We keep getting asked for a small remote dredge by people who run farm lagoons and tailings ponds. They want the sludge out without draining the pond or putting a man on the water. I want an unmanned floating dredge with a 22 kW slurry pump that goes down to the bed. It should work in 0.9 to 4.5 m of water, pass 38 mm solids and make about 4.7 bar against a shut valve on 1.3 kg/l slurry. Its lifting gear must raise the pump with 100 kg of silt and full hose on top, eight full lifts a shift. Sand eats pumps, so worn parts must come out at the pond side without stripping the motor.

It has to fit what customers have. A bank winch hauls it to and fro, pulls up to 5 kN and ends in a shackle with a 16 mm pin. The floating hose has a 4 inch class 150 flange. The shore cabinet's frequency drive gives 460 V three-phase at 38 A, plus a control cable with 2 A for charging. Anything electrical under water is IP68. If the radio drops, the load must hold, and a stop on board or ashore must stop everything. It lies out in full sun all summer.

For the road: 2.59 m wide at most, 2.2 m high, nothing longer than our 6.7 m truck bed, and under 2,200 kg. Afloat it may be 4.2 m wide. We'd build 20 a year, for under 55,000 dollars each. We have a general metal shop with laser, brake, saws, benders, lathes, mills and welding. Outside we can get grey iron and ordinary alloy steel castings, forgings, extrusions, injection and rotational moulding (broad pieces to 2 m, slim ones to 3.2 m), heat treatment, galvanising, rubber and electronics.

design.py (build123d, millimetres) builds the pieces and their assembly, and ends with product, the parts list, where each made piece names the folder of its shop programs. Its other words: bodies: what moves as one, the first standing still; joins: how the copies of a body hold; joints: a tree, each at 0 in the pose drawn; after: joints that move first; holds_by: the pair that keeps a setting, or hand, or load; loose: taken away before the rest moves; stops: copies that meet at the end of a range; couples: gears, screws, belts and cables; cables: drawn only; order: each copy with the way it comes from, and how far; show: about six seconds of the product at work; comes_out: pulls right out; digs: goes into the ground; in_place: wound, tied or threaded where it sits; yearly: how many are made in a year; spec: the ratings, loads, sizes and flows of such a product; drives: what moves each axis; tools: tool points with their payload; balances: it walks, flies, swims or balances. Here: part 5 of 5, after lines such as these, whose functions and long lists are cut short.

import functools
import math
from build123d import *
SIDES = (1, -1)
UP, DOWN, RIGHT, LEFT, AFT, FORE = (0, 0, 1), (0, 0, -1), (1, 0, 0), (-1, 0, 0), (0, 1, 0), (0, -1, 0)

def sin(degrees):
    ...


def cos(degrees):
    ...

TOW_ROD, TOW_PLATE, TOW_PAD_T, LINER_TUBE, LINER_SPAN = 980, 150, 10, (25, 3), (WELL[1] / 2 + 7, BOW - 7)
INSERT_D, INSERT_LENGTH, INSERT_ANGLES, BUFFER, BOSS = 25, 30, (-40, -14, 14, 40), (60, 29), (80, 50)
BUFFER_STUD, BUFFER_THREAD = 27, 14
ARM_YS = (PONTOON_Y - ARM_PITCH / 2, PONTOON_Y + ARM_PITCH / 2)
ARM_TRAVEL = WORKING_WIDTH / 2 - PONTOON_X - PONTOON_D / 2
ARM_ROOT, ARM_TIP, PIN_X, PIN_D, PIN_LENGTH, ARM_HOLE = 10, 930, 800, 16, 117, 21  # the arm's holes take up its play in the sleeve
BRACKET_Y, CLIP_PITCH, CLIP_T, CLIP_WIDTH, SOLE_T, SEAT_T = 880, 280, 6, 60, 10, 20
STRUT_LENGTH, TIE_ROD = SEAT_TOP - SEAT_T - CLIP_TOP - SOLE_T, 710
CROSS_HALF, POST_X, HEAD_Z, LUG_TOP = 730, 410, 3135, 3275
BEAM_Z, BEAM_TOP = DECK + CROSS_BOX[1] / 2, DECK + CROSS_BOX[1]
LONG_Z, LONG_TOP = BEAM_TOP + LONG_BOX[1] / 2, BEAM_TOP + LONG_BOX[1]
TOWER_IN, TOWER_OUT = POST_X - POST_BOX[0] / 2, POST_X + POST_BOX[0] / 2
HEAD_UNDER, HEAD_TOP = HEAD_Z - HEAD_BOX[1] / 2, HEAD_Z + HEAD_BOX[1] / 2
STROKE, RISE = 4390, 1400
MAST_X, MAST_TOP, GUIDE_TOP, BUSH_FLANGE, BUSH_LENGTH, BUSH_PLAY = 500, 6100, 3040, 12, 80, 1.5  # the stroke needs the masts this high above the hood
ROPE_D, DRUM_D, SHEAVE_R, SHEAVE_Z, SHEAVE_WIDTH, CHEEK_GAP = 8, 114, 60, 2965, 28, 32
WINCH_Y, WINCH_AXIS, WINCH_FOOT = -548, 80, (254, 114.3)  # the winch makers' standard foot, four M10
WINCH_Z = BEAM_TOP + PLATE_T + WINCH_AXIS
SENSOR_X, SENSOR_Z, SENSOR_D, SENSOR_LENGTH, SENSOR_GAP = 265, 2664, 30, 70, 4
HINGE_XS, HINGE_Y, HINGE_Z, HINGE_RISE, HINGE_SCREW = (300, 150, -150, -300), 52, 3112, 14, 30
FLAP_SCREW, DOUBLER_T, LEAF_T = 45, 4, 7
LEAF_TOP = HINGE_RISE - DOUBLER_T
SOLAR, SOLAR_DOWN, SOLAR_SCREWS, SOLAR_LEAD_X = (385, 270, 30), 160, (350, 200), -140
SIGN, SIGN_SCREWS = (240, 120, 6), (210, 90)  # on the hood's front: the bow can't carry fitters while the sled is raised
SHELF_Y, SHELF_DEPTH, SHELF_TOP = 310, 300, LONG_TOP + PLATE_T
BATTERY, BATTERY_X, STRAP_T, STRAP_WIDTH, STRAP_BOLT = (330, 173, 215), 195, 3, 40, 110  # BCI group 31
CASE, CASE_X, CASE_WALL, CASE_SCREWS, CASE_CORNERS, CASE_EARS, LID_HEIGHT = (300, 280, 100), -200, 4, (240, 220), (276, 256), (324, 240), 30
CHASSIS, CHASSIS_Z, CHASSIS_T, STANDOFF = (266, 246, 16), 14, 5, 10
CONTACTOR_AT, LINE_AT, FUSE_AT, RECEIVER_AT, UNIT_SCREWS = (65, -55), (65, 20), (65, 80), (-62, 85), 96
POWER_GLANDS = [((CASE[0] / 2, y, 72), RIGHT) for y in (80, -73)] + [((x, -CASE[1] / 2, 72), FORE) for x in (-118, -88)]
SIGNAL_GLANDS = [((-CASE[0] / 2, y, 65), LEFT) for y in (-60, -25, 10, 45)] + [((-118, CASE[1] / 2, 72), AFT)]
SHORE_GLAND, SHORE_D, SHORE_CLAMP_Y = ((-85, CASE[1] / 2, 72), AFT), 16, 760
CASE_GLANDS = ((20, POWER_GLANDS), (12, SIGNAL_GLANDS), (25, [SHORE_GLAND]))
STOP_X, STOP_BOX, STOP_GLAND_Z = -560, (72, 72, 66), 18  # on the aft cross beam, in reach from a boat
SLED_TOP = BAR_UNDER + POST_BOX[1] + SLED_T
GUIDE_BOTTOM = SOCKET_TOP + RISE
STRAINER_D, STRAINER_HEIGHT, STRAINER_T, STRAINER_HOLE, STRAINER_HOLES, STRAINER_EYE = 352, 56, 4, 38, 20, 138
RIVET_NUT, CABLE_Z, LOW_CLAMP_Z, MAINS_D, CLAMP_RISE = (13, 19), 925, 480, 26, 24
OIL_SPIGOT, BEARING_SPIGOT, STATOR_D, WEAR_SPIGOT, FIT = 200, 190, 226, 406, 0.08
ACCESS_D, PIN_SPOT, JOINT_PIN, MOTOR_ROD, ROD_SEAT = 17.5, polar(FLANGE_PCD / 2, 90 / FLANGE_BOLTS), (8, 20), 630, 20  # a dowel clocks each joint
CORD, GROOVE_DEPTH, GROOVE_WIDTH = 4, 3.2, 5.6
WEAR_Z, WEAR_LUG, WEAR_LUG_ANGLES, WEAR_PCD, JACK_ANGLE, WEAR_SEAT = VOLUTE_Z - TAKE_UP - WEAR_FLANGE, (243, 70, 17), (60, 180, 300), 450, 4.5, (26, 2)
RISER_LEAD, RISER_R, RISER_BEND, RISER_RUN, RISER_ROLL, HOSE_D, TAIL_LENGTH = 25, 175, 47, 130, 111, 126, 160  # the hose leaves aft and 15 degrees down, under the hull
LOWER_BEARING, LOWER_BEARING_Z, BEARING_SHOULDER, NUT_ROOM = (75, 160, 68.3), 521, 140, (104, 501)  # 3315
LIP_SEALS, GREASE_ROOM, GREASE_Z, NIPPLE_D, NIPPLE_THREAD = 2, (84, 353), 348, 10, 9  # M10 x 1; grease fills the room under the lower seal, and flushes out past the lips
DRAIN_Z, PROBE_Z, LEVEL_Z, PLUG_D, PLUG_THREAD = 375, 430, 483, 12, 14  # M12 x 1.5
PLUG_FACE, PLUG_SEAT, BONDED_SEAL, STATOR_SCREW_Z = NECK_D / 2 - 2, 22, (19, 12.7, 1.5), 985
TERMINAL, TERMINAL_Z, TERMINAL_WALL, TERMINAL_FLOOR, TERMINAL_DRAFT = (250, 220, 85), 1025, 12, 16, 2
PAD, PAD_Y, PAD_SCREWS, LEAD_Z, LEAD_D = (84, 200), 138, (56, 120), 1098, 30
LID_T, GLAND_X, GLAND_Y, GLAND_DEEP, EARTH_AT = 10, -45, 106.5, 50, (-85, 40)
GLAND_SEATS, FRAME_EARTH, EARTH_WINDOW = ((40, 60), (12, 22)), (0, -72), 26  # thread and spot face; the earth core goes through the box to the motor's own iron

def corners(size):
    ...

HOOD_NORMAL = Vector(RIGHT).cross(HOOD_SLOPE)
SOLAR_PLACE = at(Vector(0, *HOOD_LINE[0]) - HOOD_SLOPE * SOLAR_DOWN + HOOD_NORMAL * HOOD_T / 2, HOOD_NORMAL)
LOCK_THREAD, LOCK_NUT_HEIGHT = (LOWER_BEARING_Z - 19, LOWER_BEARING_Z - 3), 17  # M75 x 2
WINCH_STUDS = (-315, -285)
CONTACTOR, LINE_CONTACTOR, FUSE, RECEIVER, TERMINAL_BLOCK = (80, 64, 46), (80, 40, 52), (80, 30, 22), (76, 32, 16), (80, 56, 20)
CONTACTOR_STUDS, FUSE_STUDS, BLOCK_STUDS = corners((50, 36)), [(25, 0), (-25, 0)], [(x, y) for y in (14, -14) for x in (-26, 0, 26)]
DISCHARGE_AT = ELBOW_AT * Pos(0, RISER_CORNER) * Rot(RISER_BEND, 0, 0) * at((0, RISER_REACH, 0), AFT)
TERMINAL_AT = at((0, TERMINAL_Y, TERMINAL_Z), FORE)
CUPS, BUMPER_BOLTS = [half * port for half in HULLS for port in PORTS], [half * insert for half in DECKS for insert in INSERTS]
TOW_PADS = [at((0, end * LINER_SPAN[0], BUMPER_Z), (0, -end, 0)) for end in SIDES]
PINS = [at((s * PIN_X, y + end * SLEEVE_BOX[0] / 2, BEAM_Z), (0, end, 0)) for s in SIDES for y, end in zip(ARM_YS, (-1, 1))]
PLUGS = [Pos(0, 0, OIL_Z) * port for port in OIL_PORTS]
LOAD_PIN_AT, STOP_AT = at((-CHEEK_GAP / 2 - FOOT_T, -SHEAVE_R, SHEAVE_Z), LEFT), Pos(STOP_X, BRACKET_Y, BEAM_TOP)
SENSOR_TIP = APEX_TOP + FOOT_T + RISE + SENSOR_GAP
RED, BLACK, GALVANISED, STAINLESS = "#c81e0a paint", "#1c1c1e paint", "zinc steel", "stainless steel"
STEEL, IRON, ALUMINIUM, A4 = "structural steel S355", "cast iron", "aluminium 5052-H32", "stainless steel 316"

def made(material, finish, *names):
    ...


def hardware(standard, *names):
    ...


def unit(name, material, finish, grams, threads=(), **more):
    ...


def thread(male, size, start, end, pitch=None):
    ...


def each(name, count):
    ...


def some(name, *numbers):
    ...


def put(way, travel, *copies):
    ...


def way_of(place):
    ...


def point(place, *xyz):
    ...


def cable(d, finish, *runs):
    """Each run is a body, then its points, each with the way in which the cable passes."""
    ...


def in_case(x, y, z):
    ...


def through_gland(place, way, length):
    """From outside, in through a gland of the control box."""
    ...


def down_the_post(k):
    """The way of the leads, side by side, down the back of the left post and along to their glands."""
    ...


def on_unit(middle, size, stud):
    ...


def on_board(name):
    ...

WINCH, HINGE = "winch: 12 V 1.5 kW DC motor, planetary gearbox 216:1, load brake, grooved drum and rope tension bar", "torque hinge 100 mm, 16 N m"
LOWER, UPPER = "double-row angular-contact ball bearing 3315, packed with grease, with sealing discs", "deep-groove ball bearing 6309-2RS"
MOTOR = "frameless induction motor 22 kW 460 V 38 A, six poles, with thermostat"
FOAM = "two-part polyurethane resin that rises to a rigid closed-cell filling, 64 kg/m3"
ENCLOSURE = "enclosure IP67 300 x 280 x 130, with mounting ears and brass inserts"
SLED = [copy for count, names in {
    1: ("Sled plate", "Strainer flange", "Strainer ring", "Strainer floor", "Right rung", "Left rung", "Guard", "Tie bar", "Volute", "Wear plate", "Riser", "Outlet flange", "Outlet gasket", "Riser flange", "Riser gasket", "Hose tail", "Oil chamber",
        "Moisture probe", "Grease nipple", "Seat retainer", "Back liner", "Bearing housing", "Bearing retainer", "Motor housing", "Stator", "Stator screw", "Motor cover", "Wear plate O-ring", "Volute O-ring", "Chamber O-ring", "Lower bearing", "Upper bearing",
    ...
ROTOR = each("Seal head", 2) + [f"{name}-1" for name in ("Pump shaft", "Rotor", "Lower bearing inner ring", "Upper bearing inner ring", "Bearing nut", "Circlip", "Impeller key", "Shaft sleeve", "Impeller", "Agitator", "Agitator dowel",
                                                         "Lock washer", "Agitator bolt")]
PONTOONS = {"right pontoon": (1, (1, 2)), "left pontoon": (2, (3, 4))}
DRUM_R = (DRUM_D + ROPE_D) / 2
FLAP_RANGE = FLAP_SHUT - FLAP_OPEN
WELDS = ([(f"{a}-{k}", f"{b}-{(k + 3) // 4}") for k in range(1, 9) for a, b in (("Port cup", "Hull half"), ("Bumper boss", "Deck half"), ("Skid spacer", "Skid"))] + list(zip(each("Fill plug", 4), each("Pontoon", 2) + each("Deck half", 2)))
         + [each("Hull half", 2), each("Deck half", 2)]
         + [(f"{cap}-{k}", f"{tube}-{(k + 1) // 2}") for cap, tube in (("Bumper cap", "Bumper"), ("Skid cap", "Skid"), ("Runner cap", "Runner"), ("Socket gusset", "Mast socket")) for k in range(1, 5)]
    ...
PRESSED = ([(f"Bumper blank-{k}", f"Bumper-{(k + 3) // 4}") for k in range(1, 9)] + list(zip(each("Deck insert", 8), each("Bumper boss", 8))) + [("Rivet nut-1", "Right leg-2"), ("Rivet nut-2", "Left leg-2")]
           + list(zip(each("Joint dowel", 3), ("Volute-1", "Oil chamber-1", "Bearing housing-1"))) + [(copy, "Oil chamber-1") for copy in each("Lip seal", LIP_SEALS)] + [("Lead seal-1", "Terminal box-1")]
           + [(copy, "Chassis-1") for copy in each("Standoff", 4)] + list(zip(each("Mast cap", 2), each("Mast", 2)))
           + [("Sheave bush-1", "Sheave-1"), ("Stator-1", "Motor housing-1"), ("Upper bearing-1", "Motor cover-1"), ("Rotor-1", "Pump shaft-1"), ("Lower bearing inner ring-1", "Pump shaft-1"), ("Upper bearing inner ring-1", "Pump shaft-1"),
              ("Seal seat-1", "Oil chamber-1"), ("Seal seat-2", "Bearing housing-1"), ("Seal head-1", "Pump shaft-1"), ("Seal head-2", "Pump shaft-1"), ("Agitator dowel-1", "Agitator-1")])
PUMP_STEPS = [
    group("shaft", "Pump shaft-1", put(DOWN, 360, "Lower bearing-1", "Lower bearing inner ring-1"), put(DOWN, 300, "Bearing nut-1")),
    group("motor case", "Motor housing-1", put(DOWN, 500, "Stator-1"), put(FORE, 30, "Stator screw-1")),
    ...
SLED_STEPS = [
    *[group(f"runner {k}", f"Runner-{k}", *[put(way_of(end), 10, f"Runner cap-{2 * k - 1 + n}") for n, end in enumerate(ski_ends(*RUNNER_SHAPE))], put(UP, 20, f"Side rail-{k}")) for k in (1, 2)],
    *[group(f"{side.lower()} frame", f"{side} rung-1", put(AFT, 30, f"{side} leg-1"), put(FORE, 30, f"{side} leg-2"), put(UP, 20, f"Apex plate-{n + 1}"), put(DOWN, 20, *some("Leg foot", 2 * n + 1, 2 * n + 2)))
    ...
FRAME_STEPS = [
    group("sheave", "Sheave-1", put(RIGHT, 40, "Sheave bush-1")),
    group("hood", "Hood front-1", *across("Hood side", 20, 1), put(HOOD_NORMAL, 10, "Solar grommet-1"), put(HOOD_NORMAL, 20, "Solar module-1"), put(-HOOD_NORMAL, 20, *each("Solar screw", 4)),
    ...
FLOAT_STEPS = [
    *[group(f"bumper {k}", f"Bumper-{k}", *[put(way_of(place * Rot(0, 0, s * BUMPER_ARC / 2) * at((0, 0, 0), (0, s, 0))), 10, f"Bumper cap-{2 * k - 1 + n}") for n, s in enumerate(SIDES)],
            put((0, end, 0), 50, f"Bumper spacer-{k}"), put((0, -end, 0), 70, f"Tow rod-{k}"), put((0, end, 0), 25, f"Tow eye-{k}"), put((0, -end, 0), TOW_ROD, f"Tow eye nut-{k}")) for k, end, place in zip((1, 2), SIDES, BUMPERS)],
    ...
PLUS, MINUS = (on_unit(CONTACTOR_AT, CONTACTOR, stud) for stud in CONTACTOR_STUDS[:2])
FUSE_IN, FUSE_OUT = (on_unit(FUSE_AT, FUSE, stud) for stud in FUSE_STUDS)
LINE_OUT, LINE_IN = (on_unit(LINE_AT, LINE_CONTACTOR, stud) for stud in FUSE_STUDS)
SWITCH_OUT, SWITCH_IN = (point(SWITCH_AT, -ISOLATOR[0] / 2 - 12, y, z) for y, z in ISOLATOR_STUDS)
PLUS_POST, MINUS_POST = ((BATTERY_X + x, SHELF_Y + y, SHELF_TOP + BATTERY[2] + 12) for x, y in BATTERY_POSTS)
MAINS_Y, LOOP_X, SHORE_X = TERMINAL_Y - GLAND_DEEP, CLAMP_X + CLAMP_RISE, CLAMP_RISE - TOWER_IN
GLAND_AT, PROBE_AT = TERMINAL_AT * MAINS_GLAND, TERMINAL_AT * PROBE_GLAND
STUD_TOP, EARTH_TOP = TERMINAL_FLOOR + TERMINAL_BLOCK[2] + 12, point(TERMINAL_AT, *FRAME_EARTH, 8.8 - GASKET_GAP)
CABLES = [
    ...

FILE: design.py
    cable(6, "green rubber", ("sled", (point(GLAND_AT, 0, 0, -15), DOWN), (point(TERMINAL_AT, -62, 0, 62), DOWN), (point(TERMINAL_AT, *FRAME_EARTH, 30), AFT), (EARTH_TOP, AFT))),
    cable(6, "green rubber", ("sled", (EARTH_TOP, FORE), (point(TERMINAL_AT, *FRAME_EARTH, 20), FORE), (point(TERMINAL_AT, -80, -20, 42), UP), (point(TERMINAL_AT, *EARTH_AT, TERMINAL_FLOOR + 3.3), AFT))),
    *[cable(6, "black rubber", ("sled", (point(TERMINAL_AT, x, y, STUD_TOP), UP), (point(TERMINAL_AT, x / 3, LEAD_Z - TERMINAL_Z, TERMINAL_FLOOR + 4), AFT), ((x / 3, -97, LEAD_Z), AFT))) for x, y in BLOCK_STUDS[:3]],
    cable(5, "black rubber", ("sled", (point(PLUGS[2], 0, 0, BONDED_SEAL[2] + 28), FORE), ((20, -175, PROBE_Z + 40), UP), ((-GLAND_X, MAINS_Y, 820), UP), (point(PROBE_AT, 0, 0, 24), UP),
                              (point(PROBE_AT, 0, 0, -18), UP), (point(TERMINAL_AT, *BLOCK_STUDS[5], STUD_TOP), UP))),
    cable(10, "red rubber", ("hull", (PLUS_POST, AFT), ((35, SWITCH_IN[1] - 12, SHELF_TOP + 185), (-0.3, 0.35, -0.9)), ((10, SWITCH_IN[1], SHELF_TOP + 75), DOWN), (SWITCH_IN, RIGHT))),
    cable(10, "red rubber", ("hull", (SWITCH_OUT, LEFT), *through_gland(*POWER_GLANDS[0], 27), (FUSE_IN, (-0.9, 0, -0.4)))),
    cable(10, "black rubber", ("hull", (MINUS_POST, LEFT), ((14, SHELF_Y - 55, SHELF_TOP + BATTERY[2] - 30), DOWN), ((14, SHELF_Y - 73, SHELF_TOP + 110), DOWN), *through_gland(*POWER_GLANDS[1], 27), (MINUS, LEFT))),
    cable(10, "red rubber", ("hull", (FUSE_OUT, (0, -0.5, 0.87)), (LINE_IN, FORE))),
    cable(10, "red rubber", ("hull", (LINE_OUT, FORE), (PLUS, FORE))),
    *[cable(10, finish, ("hull", ((x, WINCH_Y, WINCH_Z + 74), AFT), ((x - 22, -300, WINCH_Z + 72), AFT), ((x - 22, 50, WINCH_Z + 72), AFT), *through_gland(*place, 27), (on_unit(CONTACTOR_AT, CONTACTOR, stud), RIGHT)))
      for x, place, stud, finish in zip(WINCH_STUDS, POWER_GLANDS[2:], CONTACTOR_STUDS[2:], ("red rubber", "black rubber"))],
    cable(5, "black rubber", ("hull", (point(SOLAR_PLACE, SOLAR_LEAD_X, 0, 20), -HOOD_NORMAL), (point(SOLAR_PLACE, SOLAR_LEAD_X, 0, -8), -HOOD_NORMAL), (point(SOLAR_PLACE, -180, 0, -45), LEFT), ((-345, 0, 2900), (-0.4, 0.6, -0.7)), *down_the_post(0),
                              *through_gland(*SIGNAL_GLANDS[0], 21), (on_board("solar"), DOWN))),
    cable(5, "black rubber", ("hull", ((SENSOR_X, 0, SENSOR_TIP + SENSOR_LENGTH), UP), ((TOWER_IN - 4, 0, 2850), UP), ((TOWER_IN - 20, 30, 3040), UP), ((300, 38, 3090), LEFT), ((-340, 38, 3090), LEFT), *down_the_post(1),
                              *through_gland(*SIGNAL_GLANDS[1], 21), (on_board("limit"), DOWN))),
    cable(3, "black rubber", ("hull", ((0, 0, HEAD_TOP - 12), DOWN), ((0, 0, HEAD_UNDER - 4), DOWN), ((0, 24, 3084), AFT), ((-30, 44, 3084), LEFT), ((-340, 44, 3084), LEFT), *down_the_post(3),
                              *through_gland(*SIGNAL_GLANDS[3], 21), (in_case(RECEIVER_AT[0] - 25, RECEIVER_AT[1], CHASSIS_Z + CHASSIS_T + RECEIVER[2]), DOWN))),
    cable(2.5, "red rubber", ("hull", (FUSE_OUT, (-0.8, 0, 0.6)), (in_case(0, 20, 70), (-0.3, -0.95, 0)), (on_board("supply"), DOWN))),
    cable(5, "black rubber", ("hull", (point(LOAD_PIN_AT, 0, 0, 30), LEFT), ((-250, 10, 2945), (-0.8, 0.6, 0)), ((-345, 40, 2930), LEFT), *down_the_post(2), *through_gland(*SIGNAL_GLANDS[2], 21), (on_board("load"), DOWN))),
    cable(6, "black rubber", ("hull", (point(STOP_AT, 0, 0, STOP_BOX[2] - 40), DOWN), *[(point(STOP_AT, 0, -STOP_BOX[1] / 2 - y, STOP_GLAND_Z), FORE) for y in (-12, 22)],
                              ((-POST_X - 60, 745, LONG_TOP + 8), (0.7, -0.7, 0)), *[((-POST_X, y, LONG_TOP + 4), FORE) for y in (640, 560)], *through_gland(*SIGNAL_GLANDS[4], 21), (in_case(-60, 20, 82), (0.8, -0.6, 0)), (on_board("stop"), DOWN))),
    cable(SHORE_D, "black rubber", ("hull", ((SHORE_X, 1900, 2270), (0, -cos(10), sin(10))), *[((SHORE_X, y, LONG_Z), FORE) for y in (1100, SHORE_CLAMP_Y - 40)], *through_gland(*SHORE_GLAND, 31), (on_board("shore"), DOWN))),
    cable(2.5, "black rubber", ("hull", (MINUS, UP), (in_case(30, -55, 92), LEFT), (on_board("supply"), DOWN))),
    *[cable(4, "grey rubber", ("hull", (on_board(plug), UP), (in_case(x - size[0] / 2, y, 50), RIGHT))) for plug, (x, y), size in (("coils", CONTACTOR_AT, CONTACTOR), ("line", LINE_AT, LINE_CONTACTOR))],
    cable(4, "grey rubber", ("hull", (on_board("radio"), UP), (in_case(RECEIVER_AT[0] + 10, RECEIVER_AT[1], CHASSIS_Z + CHASSIS_T + RECEIVER[2]), DOWN))),
]

product = {
    "name": "Remote mini dredge",
    "yearly": 20,
    "pieces": {
        **made("HDPE", "#c81e0a plastic", "Hull half", "Deck half", "Pontoon"),
        **made("HDPE", "black plastic", "Port cup", "Bumper boss", "Tow liner"),
        **made("acetal (POM)", "white plastic", "Guide bush"),
        **made(STEEL, GALVANISED, "Bumper", "Bumper cap", "Bumper spacer", "Tow plate", "Cage spacer", "Rope keeper", "Skid clip", "Bracket sole", "Bracket strut", "Bracket gusset", "Crush sleeve", "Cross beam", "Arm sleeve", "Long beam", "Tower post",
               "Head beam", "Lifting lug", "Lug gusset", "Sheave cheek", "Winch plate", "Shelf", "Battery stop", "Sensor bracket", "Stay", "Stay foot", "Guide tube", "Guide lug", "Arm", "Saddle web", "Saddle shoe",
               "Side rail", "Cross bar", "Traverse lug", "Sled plate", "Strainer flange", "Strainer ring", "Strainer floor", "Leg foot", "Apex plate", "Tie bar", "Pump stay", "Mast collar"),
        "Bracket seat": {"folder": "bracket_seat", "material": STEEL, "finish": GALVANISED, "threads": [thread(False, 20, (0, 0, 0), (0, 0, SEAT_T))]},
        **made("mild steel S235", RED, "Skid", "Skid cap", "Runner", "Runner cap", "Riser", "Riser flange", "Outlet flange"),
        **made(STEEL, RED, "Skid spacer", "Socket gusset", "Inner gusset"),
        **made(STEEL, BLACK, "Mast socket", "Guard"),
        **made("alloy steel 42CrMo4", BLACK, "Mast"),  # tube sold quenched and tempered; the depth is read from how far it stands above the hood
        **{f"{side} {piece}": {"folder": coat + piece, "material": STEEL, "finish": finish} for side, coat, finish in (("Right", "", GALVANISED), ("Left", "painted_", RED)) for piece in ("leg", "rung")},
        **made(ALUMINIUM, RED, "Hood front", "Hood side", "Rear panel", "Flap", "Flap cheek", "Flap doubler"),
        **made(ALUMINIUM, "aluminium", "Chassis"),
        **made(A4, STAINLESS, "Sheave", "Battery strap", "Guide shim", "Seat retainer"),
        **made("phosphor bronze", "bronze", "Sheave bush"),
        **made("FR4", "green plastic", "Hoist board"),
        **made(IRON, RED, "Oil chamber", "Bearing housing", "Terminal box", "Terminal lid"),
        **made(IRON, "#5a100c paint", "Motor housing", "Motor cover"),
        **made("alloy steel 42CrMo4", RED, "Volute", "Wear plate"),
        **made("wear steel 450 HB", "blackened steel", "Back liner"),
        **made("alloy steel 42CrMo4", "blackened steel", "Impeller", "Agitator"),
        **made(STEEL, "blackened steel", "Bearing retainer"),
        **made("stainless steel 420", STAINLESS, "Pump shaft", "Shaft sleeve"),
        **made("rubber NBR", "black rubber", "Outlet gasket", "Riser gasket", "Pad gasket", "Lid gasket", "Tow pad"),
        **made("foam", "black rubber", "Float pad"),  # firm closed-cell EPDM

        # Screws in tapped metal go in with thread locker, the others have locking nuts.
        **hardware("ISO4017 M6x10", "Post bolt"), **hardware("ISO4017 M8x20", "Foot bolt"), **hardware("ISO4026 M10x20", "Stator screw"),
        **hardware("ISO4017 M10x20", "Stay bolt"), **hardware("ISO4017 M10x25", "Winch bolt", "Tie bar bolt"), **hardware("ISO4017 M10x45", "Link bolt"),
        **hardware("ISO4762 M10x40", "Volute bolt"), **hardware("ISO4762 M10x45", "Chamber bolt"), **hardware("ISO7040 M10", "Cover nut", "Link nut"), **hardware("ISO2338 8x20", "Joint dowel"),
        "Motor rod": {"bought": f"ROD M10x{MOTOR_ROD}", "material": A4, "finish": "#5a100c paint"},  # painted with the motor
        **hardware("ISO4017 M12x45", "Wear plate bolt"), **hardware("ISO4017 M12x30", "Pump bolt", "Jack screw", "Apex bolt"),
        **hardware("ISO4762 M8x20", "Strainer screw"), **hardware("ISO10642 M8x25", "Liner screw"),
        **hardware("ISO4017 M12x80", "Mast bolt", "Collar bolt"), **hardware("ISO4762 M12x16", "Bumper bolt"),
        **hardware("ISO4017 M16x45", "Outlet bolt"), **hardware("ISO4017 M16x40", "Riser bolt"), **hardware("ISO4017 M16x60", "Rope pin"), **hardware("ISO4017 M16x110", "Cage bolt"),
        **hardware("ISO4017 M16x180", "Skid bolt"), **hardware("ISO4017 M20x180", "Agitator bolt"), **hardware(f"ROD M20x{TIE_ROD}", "Tie rod"), **hardware(f"ROD M16x{TOW_ROD}", "Tow rod"),
        **hardware("ISO7040 M12", "Mast nut", "Collar nut"), **hardware("ISO7040 M16", "Tow eye nut", "Tow plate nut", "Skid nut", "Cage nut", "Rope pin nut"), **hardware("ISO7040 M20", "Tie nut"),
        **hardware("ISO4035 M16", "Eye nut"), **hardware("ISO7089 M20", "Tie washer"), **hardware("ISO2338 6x20", "Agitator dowel"), **hardware("STANDOFF M3x10", "Standoff"),
        **hardware("ISO7045 M4x12", "Chassis screw", "Stop box screw", "Isolator screw"), **hardware("ISO4762 M6x45", "Box lid screw"), **hardware("ISO4762 M8x25", "Retainer screw", "Terminal lid screw"),
        **hardware("ISO4762 M6x10", "Seat screw"), **hardware("ISO4762 M8x12", "Frame earth screw"), **hardware("ISO4762 M8x16", "Flag screw"), **hardware("ISO4762 M8x30", "Pad screw"), **hardware("ISO4762 M10x75", "Guide screw"),
        **hardware("ISO7380 M6x8", "Earth screw", "Bush screw"), **hardware("ISO7380 M6x10", "Hood screw"), **hardware("ISO7380 M8x12", "Strap screw"),
        **hardware("ISO7380 M6x12", "Solar screw", "Hinge screw", "Flap screw", "Box screw"),
        **hardware("ISO7045 M3x6", "Board screw"), **hardware("ISO7045 M4x8", "Unit screw", "Block screw", "Sign screw"),
        **{name: {"bought": f"ORING {d - 2 * GROOVE_DEPTH:g}x{CORD}", "material": "rubber NBR", "finish": "black rubber"}
           for name, d in (("Volute O-ring", OIL_SPIGOT), ("Chamber O-ring", BEARING_SPIGOT), ("Motor O-ring", STATOR_D), ("Wear plate O-ring", WEAR_SPIGOT))},

        "Hull foam": unit(FOAM, "resin", "#e6dcae plastic", 21300), "Deck foam": unit(FOAM, "resin", "#e6dcae plastic", 26400), "Pontoon foam": unit(FOAM, "resin", "#e6dcae plastic", 20500),
        "Deck insert": unit("knurled heat-set insert M12, 25 x 30", A4, STAINLESS, 90, [thread(False, 12, (0, 0, 0), (0, 0, INSERT_LENGTH))]),
        "Tow eye": unit("eye nut DIN 582 M16", A4, STAINLESS, 240, [thread(False, 16, (0, 0, 0), (0, 0, 15))]),
        "Bumper buffer": unit("bonded rubber buffer 60 x 30, with a steel M12 stud and nut plate", "rubber NR", "black rubber", 210,
                              [thread(True, 12, (0, 0, 0), (0, 0, -BUFFER_STUD)), thread(False, 12, (0, 0, BUFFER[1]), (0, 0, BUFFER[1] - BUFFER_THREAD))]),
        "Bumper blank": unit("ribbed blanking cap 20 mm", "LDPE", "light grey plastic", 1),
        "Solar grommet": unit("grommet 20 x 2, for 5 mm", "rubber EPDM", "black rubber", 3), "Antenna grommet": unit("grommet 10.5 x 8, for 3 mm", "rubber EPDM", "black rubber", 1),
        "Rivet nut": unit("knurled flush rivet nut M10", A4, STAINLESS, 9, [thread(False, 10, (0, 0, 0), (0, 0, -RIVET_NUT[1]))]),
        "Cable clamp": unit("clamp DIN 3015-1 for 26 mm, with weld plate", "steel", "black plastic", 130),  # its two shells and their bolts are drawn as one with the plate
        "Shore clamp": unit("clamp DIN 3015-1 for 16 mm, with weld plate", "steel", "black plastic", 130),
        "Bonded seal": unit("bonded seal washer M12", A4, STAINLESS, 1), "Earth washer": unit("serrated washer DIN 6798 A 8.4", A4, STAINLESS, 1),
        "Oil plug": unit("screw plug DIN 908 M12 x 1.5", A4, STAINLESS, 12, [thread(True, PLUG_D, (0, 0, 0), (0, 0, -12), 1.5)]),
        "Mains gland washer": unit("gland sealing washer M40", "rubber NBR", "black rubber", 2), "Probe gland washer": unit("gland sealing washer M12", "rubber NBR", "black rubber", 1),
        "Lead seal": unit("multiple sealing insert 30 mm, 3 x 6 mm", "rubber NBR", "black rubber", 13),
        "Lip seal": unit("radial shaft seal 70 x 90 x 10, FKM, with a short lip for 5 bar", "rubber FKM", "black rubber", 55),
        "Grease nipple": unit("grease nipple DIN 71412 A M10 x 1", A4, STAINLESS, 7, [thread(True, NIPPLE_D, (0, 0, 0), (0, 0, -5.5), 1)]),
        "Apex washer": unit("thick washer for clamping DIN 6340 M12, 35 x 5", A4, STAINLESS, 33),
        "Breakaway link": unit("breakaway connector, fork and eye, with a calibrated shear pin of 1.5 kN", A4, STAINLESS, 540),
        "Load pin": unit("load pin 30 mm, 30 kN, 12 V, two channels of 4 to 20 mA, IP68, with flag", A4, STAINLESS, 620),
        "Lifting eye": unit("eye bolt DIN 444 LB M16 x 60", A4, STAINLESS, 150, [thread(True, 16, (0, 0, -20), (0, 0, -60))]),
        "Fill plug": unit("spin-weld plug 25 mm", "HDPE", "black plastic", 8),
        "Mast cap": unit("ribbed tube insert for 48 x 8", "LDPE", "black plastic", 12),
        "Rope socket": unit("open swage socket for 8 mm wire rope", A4, STAINLESS, 480),
        "Hose tail": unit("flanged hose tail 4 inch, ASME B16.5 class 150, with ferrule", "steel", GALVANISED, 8500),
        "Band": unit("T-bolt band clamp 25 x 1.5 for 400 mm", A4, STAINLESS, 480, flexible=True),
        "Lock pin": unit("T-handle ball-lock pin 16 mm, grip 100", A4, STAINLESS, 250),
        "Winch": unit(WINCH, "steel", BLACK, 26000, [thread(False, 10, (x, y, -WINCH_AXIS), (x, y, 22 - WINCH_AXIS)) for x, y in corners(WINCH_FOOT)]),
        "Winch drum": unit(WINCH, "steel", "dark grey paint", 7000),
        "Hinge": unit(HINGE, A4, STAINLESS, 520),

        "Hinge leaf": unit(HINGE, A4, STAINLESS, 400, [thread(False, 6, (s * HINGE_SCREW, FLAP_SCREW, LEAF_TOP), (s * HINGE_SCREW, FLAP_SCREW, LEAF_TOP - LEAF_T)) for s in SIDES]),
        "Solar module": unit("framed solar module 12 V 15 W", "aluminium", "#8c9cc0 paint", 1400, [thread(False, 6, (x, y, 0), (x, y, 12)) for x, y in corners(SOLAR_SCREWS)]),
        "Hood sign": unit("engraved sign 240 x 120 x 6, tapped M4: keep off the bow while the sled is raised; service the winch with the sled landed or ashore", "aluminium", "yellow paint", 465,
                          [thread(False, 4, (x, y, 0), (x, y, SIGN[2])) for x, y in corners(SIGN_SCREWS)]),
        "Battery": unit("AGM lead battery 12 V 100 Ah, group 31", "PP", "black plastic", 30000),
        "Control box": unit(ENCLOSURE, "PC", "light grey plastic", 1200, [thread(False, 6, (x, y, CASE[2]), (x, y, CASE[2] - 18)) for x, y in corners(CASE_CORNERS)]
                            + [thread(False, 4, (x, y, CHASSIS_Z), (x, y, CHASSIS_Z - 10)) for x, y in corners(CASE_SCREWS)]
                            + [thread(False, size, spot, Vector(spot) - Vector(way) * CASE_WALL, 1.5) for size, glands in CASE_GLANDS for spot, way in glands]),
        "Control box lid": unit(ENCLOSURE + ", lid", "PC", "light grey plastic", 590),
        "Stop box": unit("push-button enclosure IP67 72 x 72 x 66, with mounting ears", "PC", "yellow plastic", 130, [thread(False, 22, (0, 0, STOP_BOX[2]), (0, 0, STOP_BOX[2] - CASE_WALL), 1.5),
                         thread(False, 12, (0, -STOP_BOX[1] / 2, STOP_GLAND_Z), (0, CASE_WALL - STOP_BOX[1] / 2, STOP_GLAND_Z), 1.5)]),
        "Stop button": unit("latching emergency stop button 22 mm, IP67, two NC contacts, 24 V 6 A", "PA6", "red plastic", 60, [thread(True, 22, (0, 0, 0), (0, 0, -12), 1.5)]),
        "Contactor": unit("reversing contactor 12 V 250 A", "PBT-GF30", "black plastic", 700),
        "Line contactor": unit("single-pole DC contactor 12 V 200 A, normally open", "PBT-GF30", "black plastic", 400),
        "Battery isolator": unit("battery isolator switch 48 V 300 A, IP66, lockable", "PC", "red plastic", 180),
        "Fuse": unit("MEGA fuse 150 A in its holder", "PBT-GF30", "black plastic", 110),
        "Receiver": unit("radio receiver 12 V 433 MHz, two channels", "ABS", "grey plastic", 50),
        "Antenna": unit("puck antenna 433 MHz, M10 stud", "ABS", "light grey plastic", 120, [thread(True, 10, (0, 0, 0), (0, 0, -12))]),
        "Top limit sensor": unit("inductive proximity sensor M30, 12 V, PNP, NC, 22 mm range", A4, STAINLESS, 150, [thread(True, SENSOR_D, (0, 0, 0), (0, 0, SENSOR_LENGTH), 1.5)]),
        "Sensor nut": unit("sensor nut M30 x 1.5", A4, STAINLESS, 16, [thread(False, SENSOR_D, (0, 0, 0), (0, 0, 5), 1.5)]),
        **{name: unit(f"cable gland M{size} x 1.5, IP68", "PA6", "black plastic", grams, [thread(True, size, (0, 0, 0), (0, 0, -10), 1.5)])
           for name, size, grams in (("Power gland", 20, 10), ("Signal gland", 12, 4), ("Stop gland", 12, 4), ("Shore gland", 25, 18))},
        **{name: unit(f"cable gland M{size} x 1.5, IP68 to 10 bar", A4, STAINLESS, grams, [thread(True, size, (0, 0, 0), (0, 0, -10), 1.5)]) for name, size, grams in (("Probe gland", 12, 14), ("Mains gland", 40, 260))},
        "Moisture probe": unit("seal-moisture probe M12 x 1.5", A4, STAINLESS, 55, [thread(True, PLUG_D, (0, 0, 0), (0, 0, -12), 1.5)]),
        "Terminal block": unit("motor terminal board, six studs, 690 V 63 A", "bakelite", "brown plastic", 180),
        "Stator": unit(MOTOR, "electrical steel M400-50A", "copper", 66000),
        "Rotor": unit(MOTOR, "electrical steel M400-50A", "steel", 41000),
        "Lower bearing": unit(LOWER, "bearing steel 100Cr6", "steel", 3300), "Lower bearing inner ring": unit(LOWER, "bearing steel 100Cr6", "steel", 2300),
        "Upper bearing": unit(UPPER, "bearing steel 100Cr6", "steel", 500), "Upper bearing inner ring": unit(UPPER, "bearing steel 100Cr6", "steel", 340),
        "Bearing nut": unit("self-locking bearing nut GUK M75 x 2", "steel", "steel", 390, [thread(False, LOWER_BEARING[0], (0, 0, 0), (0, 0, LOCK_NUT_HEIGHT), 2)]),
        "Circlip": unit("circlip DIN 471 45 x 1.75", "spring steel", "blackened steel", 8, flexible=True),
        "Lock washer": unit("wedge-lock washer pair M20, wide", A4, STAINLESS, 20),
        "Seal seat": unit("mechanical seal seat 70 mm, silicon carbide in an NBR cup", "ceramic", "dark grey plastic", 90),  # the cup, which takes the interference, is drawn as one with the ring
        "Seal head": unit("mechanical seal head 70 mm to EN 12756, balanced both ways, NBR bellows and spring", A4, STAINLESS, 480),
        "Impeller key": unit("feather key DIN 6885 A 12 x 8 x 50", A4, STAINLESS, 36),
    },
    "bodies": {
        "hull": ["Hull half-1"], "sled": SLED, "rotor": ROTOR, "drum": ["Winch drum-1"], "sheave": ["Sheave-1", "Sheave bush-1"],
        "flap": ["Flap-1", *each("Flap cheek", 2), "Flap doubler-1", *each("Hinge leaf", 4), *each("Flap screw", 8)],
        **{name: [f"Pontoon-{k}", f"Pontoon foam-{k}", f"Fill plug-{k}", *[f"{piece}-{n}" for n in arms for piece in ("Arm", "Saddle shoe", "Band")], *[f"Saddle web-{2 * n - m}" for n in arms for m in (0, 1)]] for name, (k, arms) in PONTOONS.items()},
        **{f"pin {k}": [f"Lock pin-{k}"] for k in range(1, 5)},
    },
    "joins": [[a, b, "weld"] for a, b in WELDS] + [[a, b, "press"] for a, b in PRESSED]
             + [[f"Band-{n}", other, "clamp"] for k, arms in PONTOONS.values() for n in arms for other in (f"Pontoon-{k}", f"Saddle shoe-{n}")],
    "joints": [
        {"name": "hoist", "type": "slide", "on": "hull", "moves": "sled", "at": [MAST_X, 0, GUIDE_BOTTOM], "axis": UP, "range": [RISE - STROKE, RISE]},
        {"name": "pump", "type": "hinge", "on": "sled", "moves": "rotor", "at": [0, 0, LOWER_BEARING_Z], "axis": UP},
        {"name": "winch", "type": "hinge", "on": "hull", "moves": "drum", "at": [0, WINCH_Y, WINCH_Z], "axis": RIGHT},
        {"name": "sheave", "type": "hinge", "on": "hull", "moves": "sheave", "at": [0, -SHEAVE_R, SHEAVE_Z], "axis": RIGHT},
        {"name": "flap", "type": "hinge", "on": "hull", "moves": "flap", "at": [HINGE_XS[0], HINGE_Y, HINGE_Z], "axis": RIGHT, "range": [FLAP_RANGE, 0], "holds_by": ["Hinge-1", "Hinge leaf-1"]},
        *[{"name": f"pin {k}", "type": "slide", "on": "hull", "moves": f"pin {k}", "at": point(place, 0, 0, 0), "axis": way_of(place), "range": [0, PIN_LENGTH + 5], "loose": True} for k, place in enumerate(PINS, 1)],
        *[{"name": name, "type": "slide", "on": "hull", "moves": name, "at": [0, ARM_YS[0], BEAM_Z], "axis": [s, 0, 0], "range": [0, ARM_TRAVEL], "comes_out": True,
           "after": {f"pin {n}": PIN_LENGTH + 5 for n in arms}, "holds_by": [f"Lock pin-{arms[0]}", f"Arm-{arms[0]}"]} for s, (name, (k, arms)) in zip(SIDES, PONTOONS.items())],
    ],
    "stops": [{"joint": "hoist", "at": RISE, "between": ["Mast socket-1", "Guide bush-1"]}, {"joint": "hoist", "at": RISE - STROKE, "between": ["Mast collar-1", "Guide bush-2"]},
              {"joint": "flap", "at": 0, "between": ["Flap-1", "Head beam-1"]}, {"joint": "flap", "at": FLAP_RANGE, "between": ["Flap-1", "Rear panel-1"]},
              {"joint": "right pontoon", "at": 0, "between": ["Saddle web-1", "Arm sleeve-1"]}, {"joint": "left pontoon", "at": 0, "between": ["Saddle web-5", "Arm sleeve-1"]}],
    "couples": [{"follows": "winch", "drive": "hoist", "ratio": -math.degrees(1 / DRUM_R), "cable": True}],
    # Hoist: 3.2 N m x 216 x 0.8 on a rope radius of 61 mm is 9 kN, at 4.6 m/min; the stroke is 11.5 turns, in one layer.
    # The top limit sensor trips 14 mm or more before the stop, and the winch runs on for 8.
    # Pump: 22 kW at 1,200 rpm, direct; vane tips at 24.8 m/s give about 37 m at shut-off. Its chamber takes 2.3 l of oil, up to the upper plug.
    # Near shut-off the impeller is pushed aside with 4.2 kN and, with its back vanes, down with 5 kN: the 3315 lasts 70,000 h, and the shaft gives 0.1 mm at the lower seal; 0.04 at its duty.
    "drives": [{"joint": "hoist", "by": ["Winch-1", "Winch drum-1"], "rated": 9000, "peak": 18000, "speed": 77, "brake": True},
               {"joint": "pump", "by": ["Stator-1", "Rotor-1"], "rated": 175, "peak": 400, "speed": 7200}],
    "tools": [{"on": "Strainer floor-1", "at": [0, 0, SLED_TOP], "payload_kg": 100}],
    # Floats and pontoons hold 2.44 m3, and the masts keep the sled's weight low, under the float. At work, with 6.2 kN on the rope, the deck stands 175 mm above water, 155 at the bow;
    # at the 10 kN cut-out 105 and 70, at 11 kN 85 and 45; it would take 15 kN to put it under. A sled sunk to its plate in silt of 1 kPa comes free with 9.7 kN.
    "balances": True,
    "digs": SLED + ROTOR,
    "cables": CABLES,
    "order": [*PUMP_STEPS, *SLED_STEPS, *FRAME_STEPS, *FLOAT_STEPS,
              {"put": ["Hull half-1"]}, put(FORE, 30, "Hull half-2"), {"put": each("Hull foam", 2), "in_place": "poured"},
              *[put(way_of(place), 100, f"Port cup-{k}") for k, place in enumerate(CUPS, 1)],
              put(UP, 50, "Deck half-1"), put(FORE, 30, "Deck half-2"), put(AFT, TOW_ROD, "Tow liner-1"), put(FORE, TOW_ROD, "Tow liner-2"),
              *[put(way_of(place), 60, f"Bumper boss-{k}") for k, place in enumerate(BUMPER_BOLTS, 1)], {"put": each("Deck foam", 2), "in_place": "poured"}, put(UP, 15, *some("Fill plug", 3, 4)),
              *[put(way_of(place), 40, f"{name}-{k}") for name in ("Deck insert", "Bumper buffer") for k, place in enumerate(BUMPER_BOLTS, 1)],
              put(AFT, TOW_ROD, "@bumper 1"), put(FORE, TOW_ROD, "@bumper 2"),
              *[put(way_of(place), 70, f"Bumper {name}-{k}") for name in ("bolt", "blank") for k, place in enumerate(BUMPER_BOLTS, 1)],
              *[put(way_of(place), 60, f"Tow {name}-{k}") for name in ("pad", "plate", "plate nut") for k, place in enumerate(TOW_PADS, 1)],
              put(DOWN, 50, "@skid 1"), put(DOWN, 50, "@skid 2"), put(UP, 580, *each("Crush sleeve", 4)), put(UP, 500, "@frame"),
              put(UP, TIE_ROD + 20, *each("Tie rod", 4)), put(UP, 50, *each("Tie washer", 4)), put(UP, 50, *each("Tie nut", 4)),
              put(DOWN, 200, "@sled"), put(UP, 3000, *each("Mast", 2)), put(FORE, 75, *each("Mast bolt", 2)), put(AFT, 25, *each("Mast nut", 2)),
              put(UP, 80, *each("Mast collar", 2)), put(FORE, 85, *each("Collar bolt", 2)), put(AFT, 25, *each("Collar nut", 2)), put(UP, 25, *each("Mast cap", 2)),
              put(RIGHT, 870, "@right pontoon"), put(LEFT, 870, "@left pontoon"), *[put(way_of(place), PIN_LENGTH + 5, f"Lock pin-{k}") for k, place in enumerate(PINS, 1)]],
    "show": [{"move": {"hoist": RISE}, "seconds": 1.5}, {"move": {"hoist": -1000}, "seconds": 2}, {"move": {"pump": 2160}, "seconds": 1.5, "steady": True}, {"move": {"hoist": 0, "pump": 3600}, "seconds": 1}],
    # IP68 is the pump's, to 10 m; the boxes on deck are IP67.
    "spec": {"grams": 1950000, "ip": 68,
             "flows": [{"of": "water", "bar": 4.7, "in": [55, 0, WEAR_Z + 20], "out": point(DISCHARGE_AT, 0, 0, TAIL_LENGTH - 20), "bore": STRAINER_HOLE}]},
}
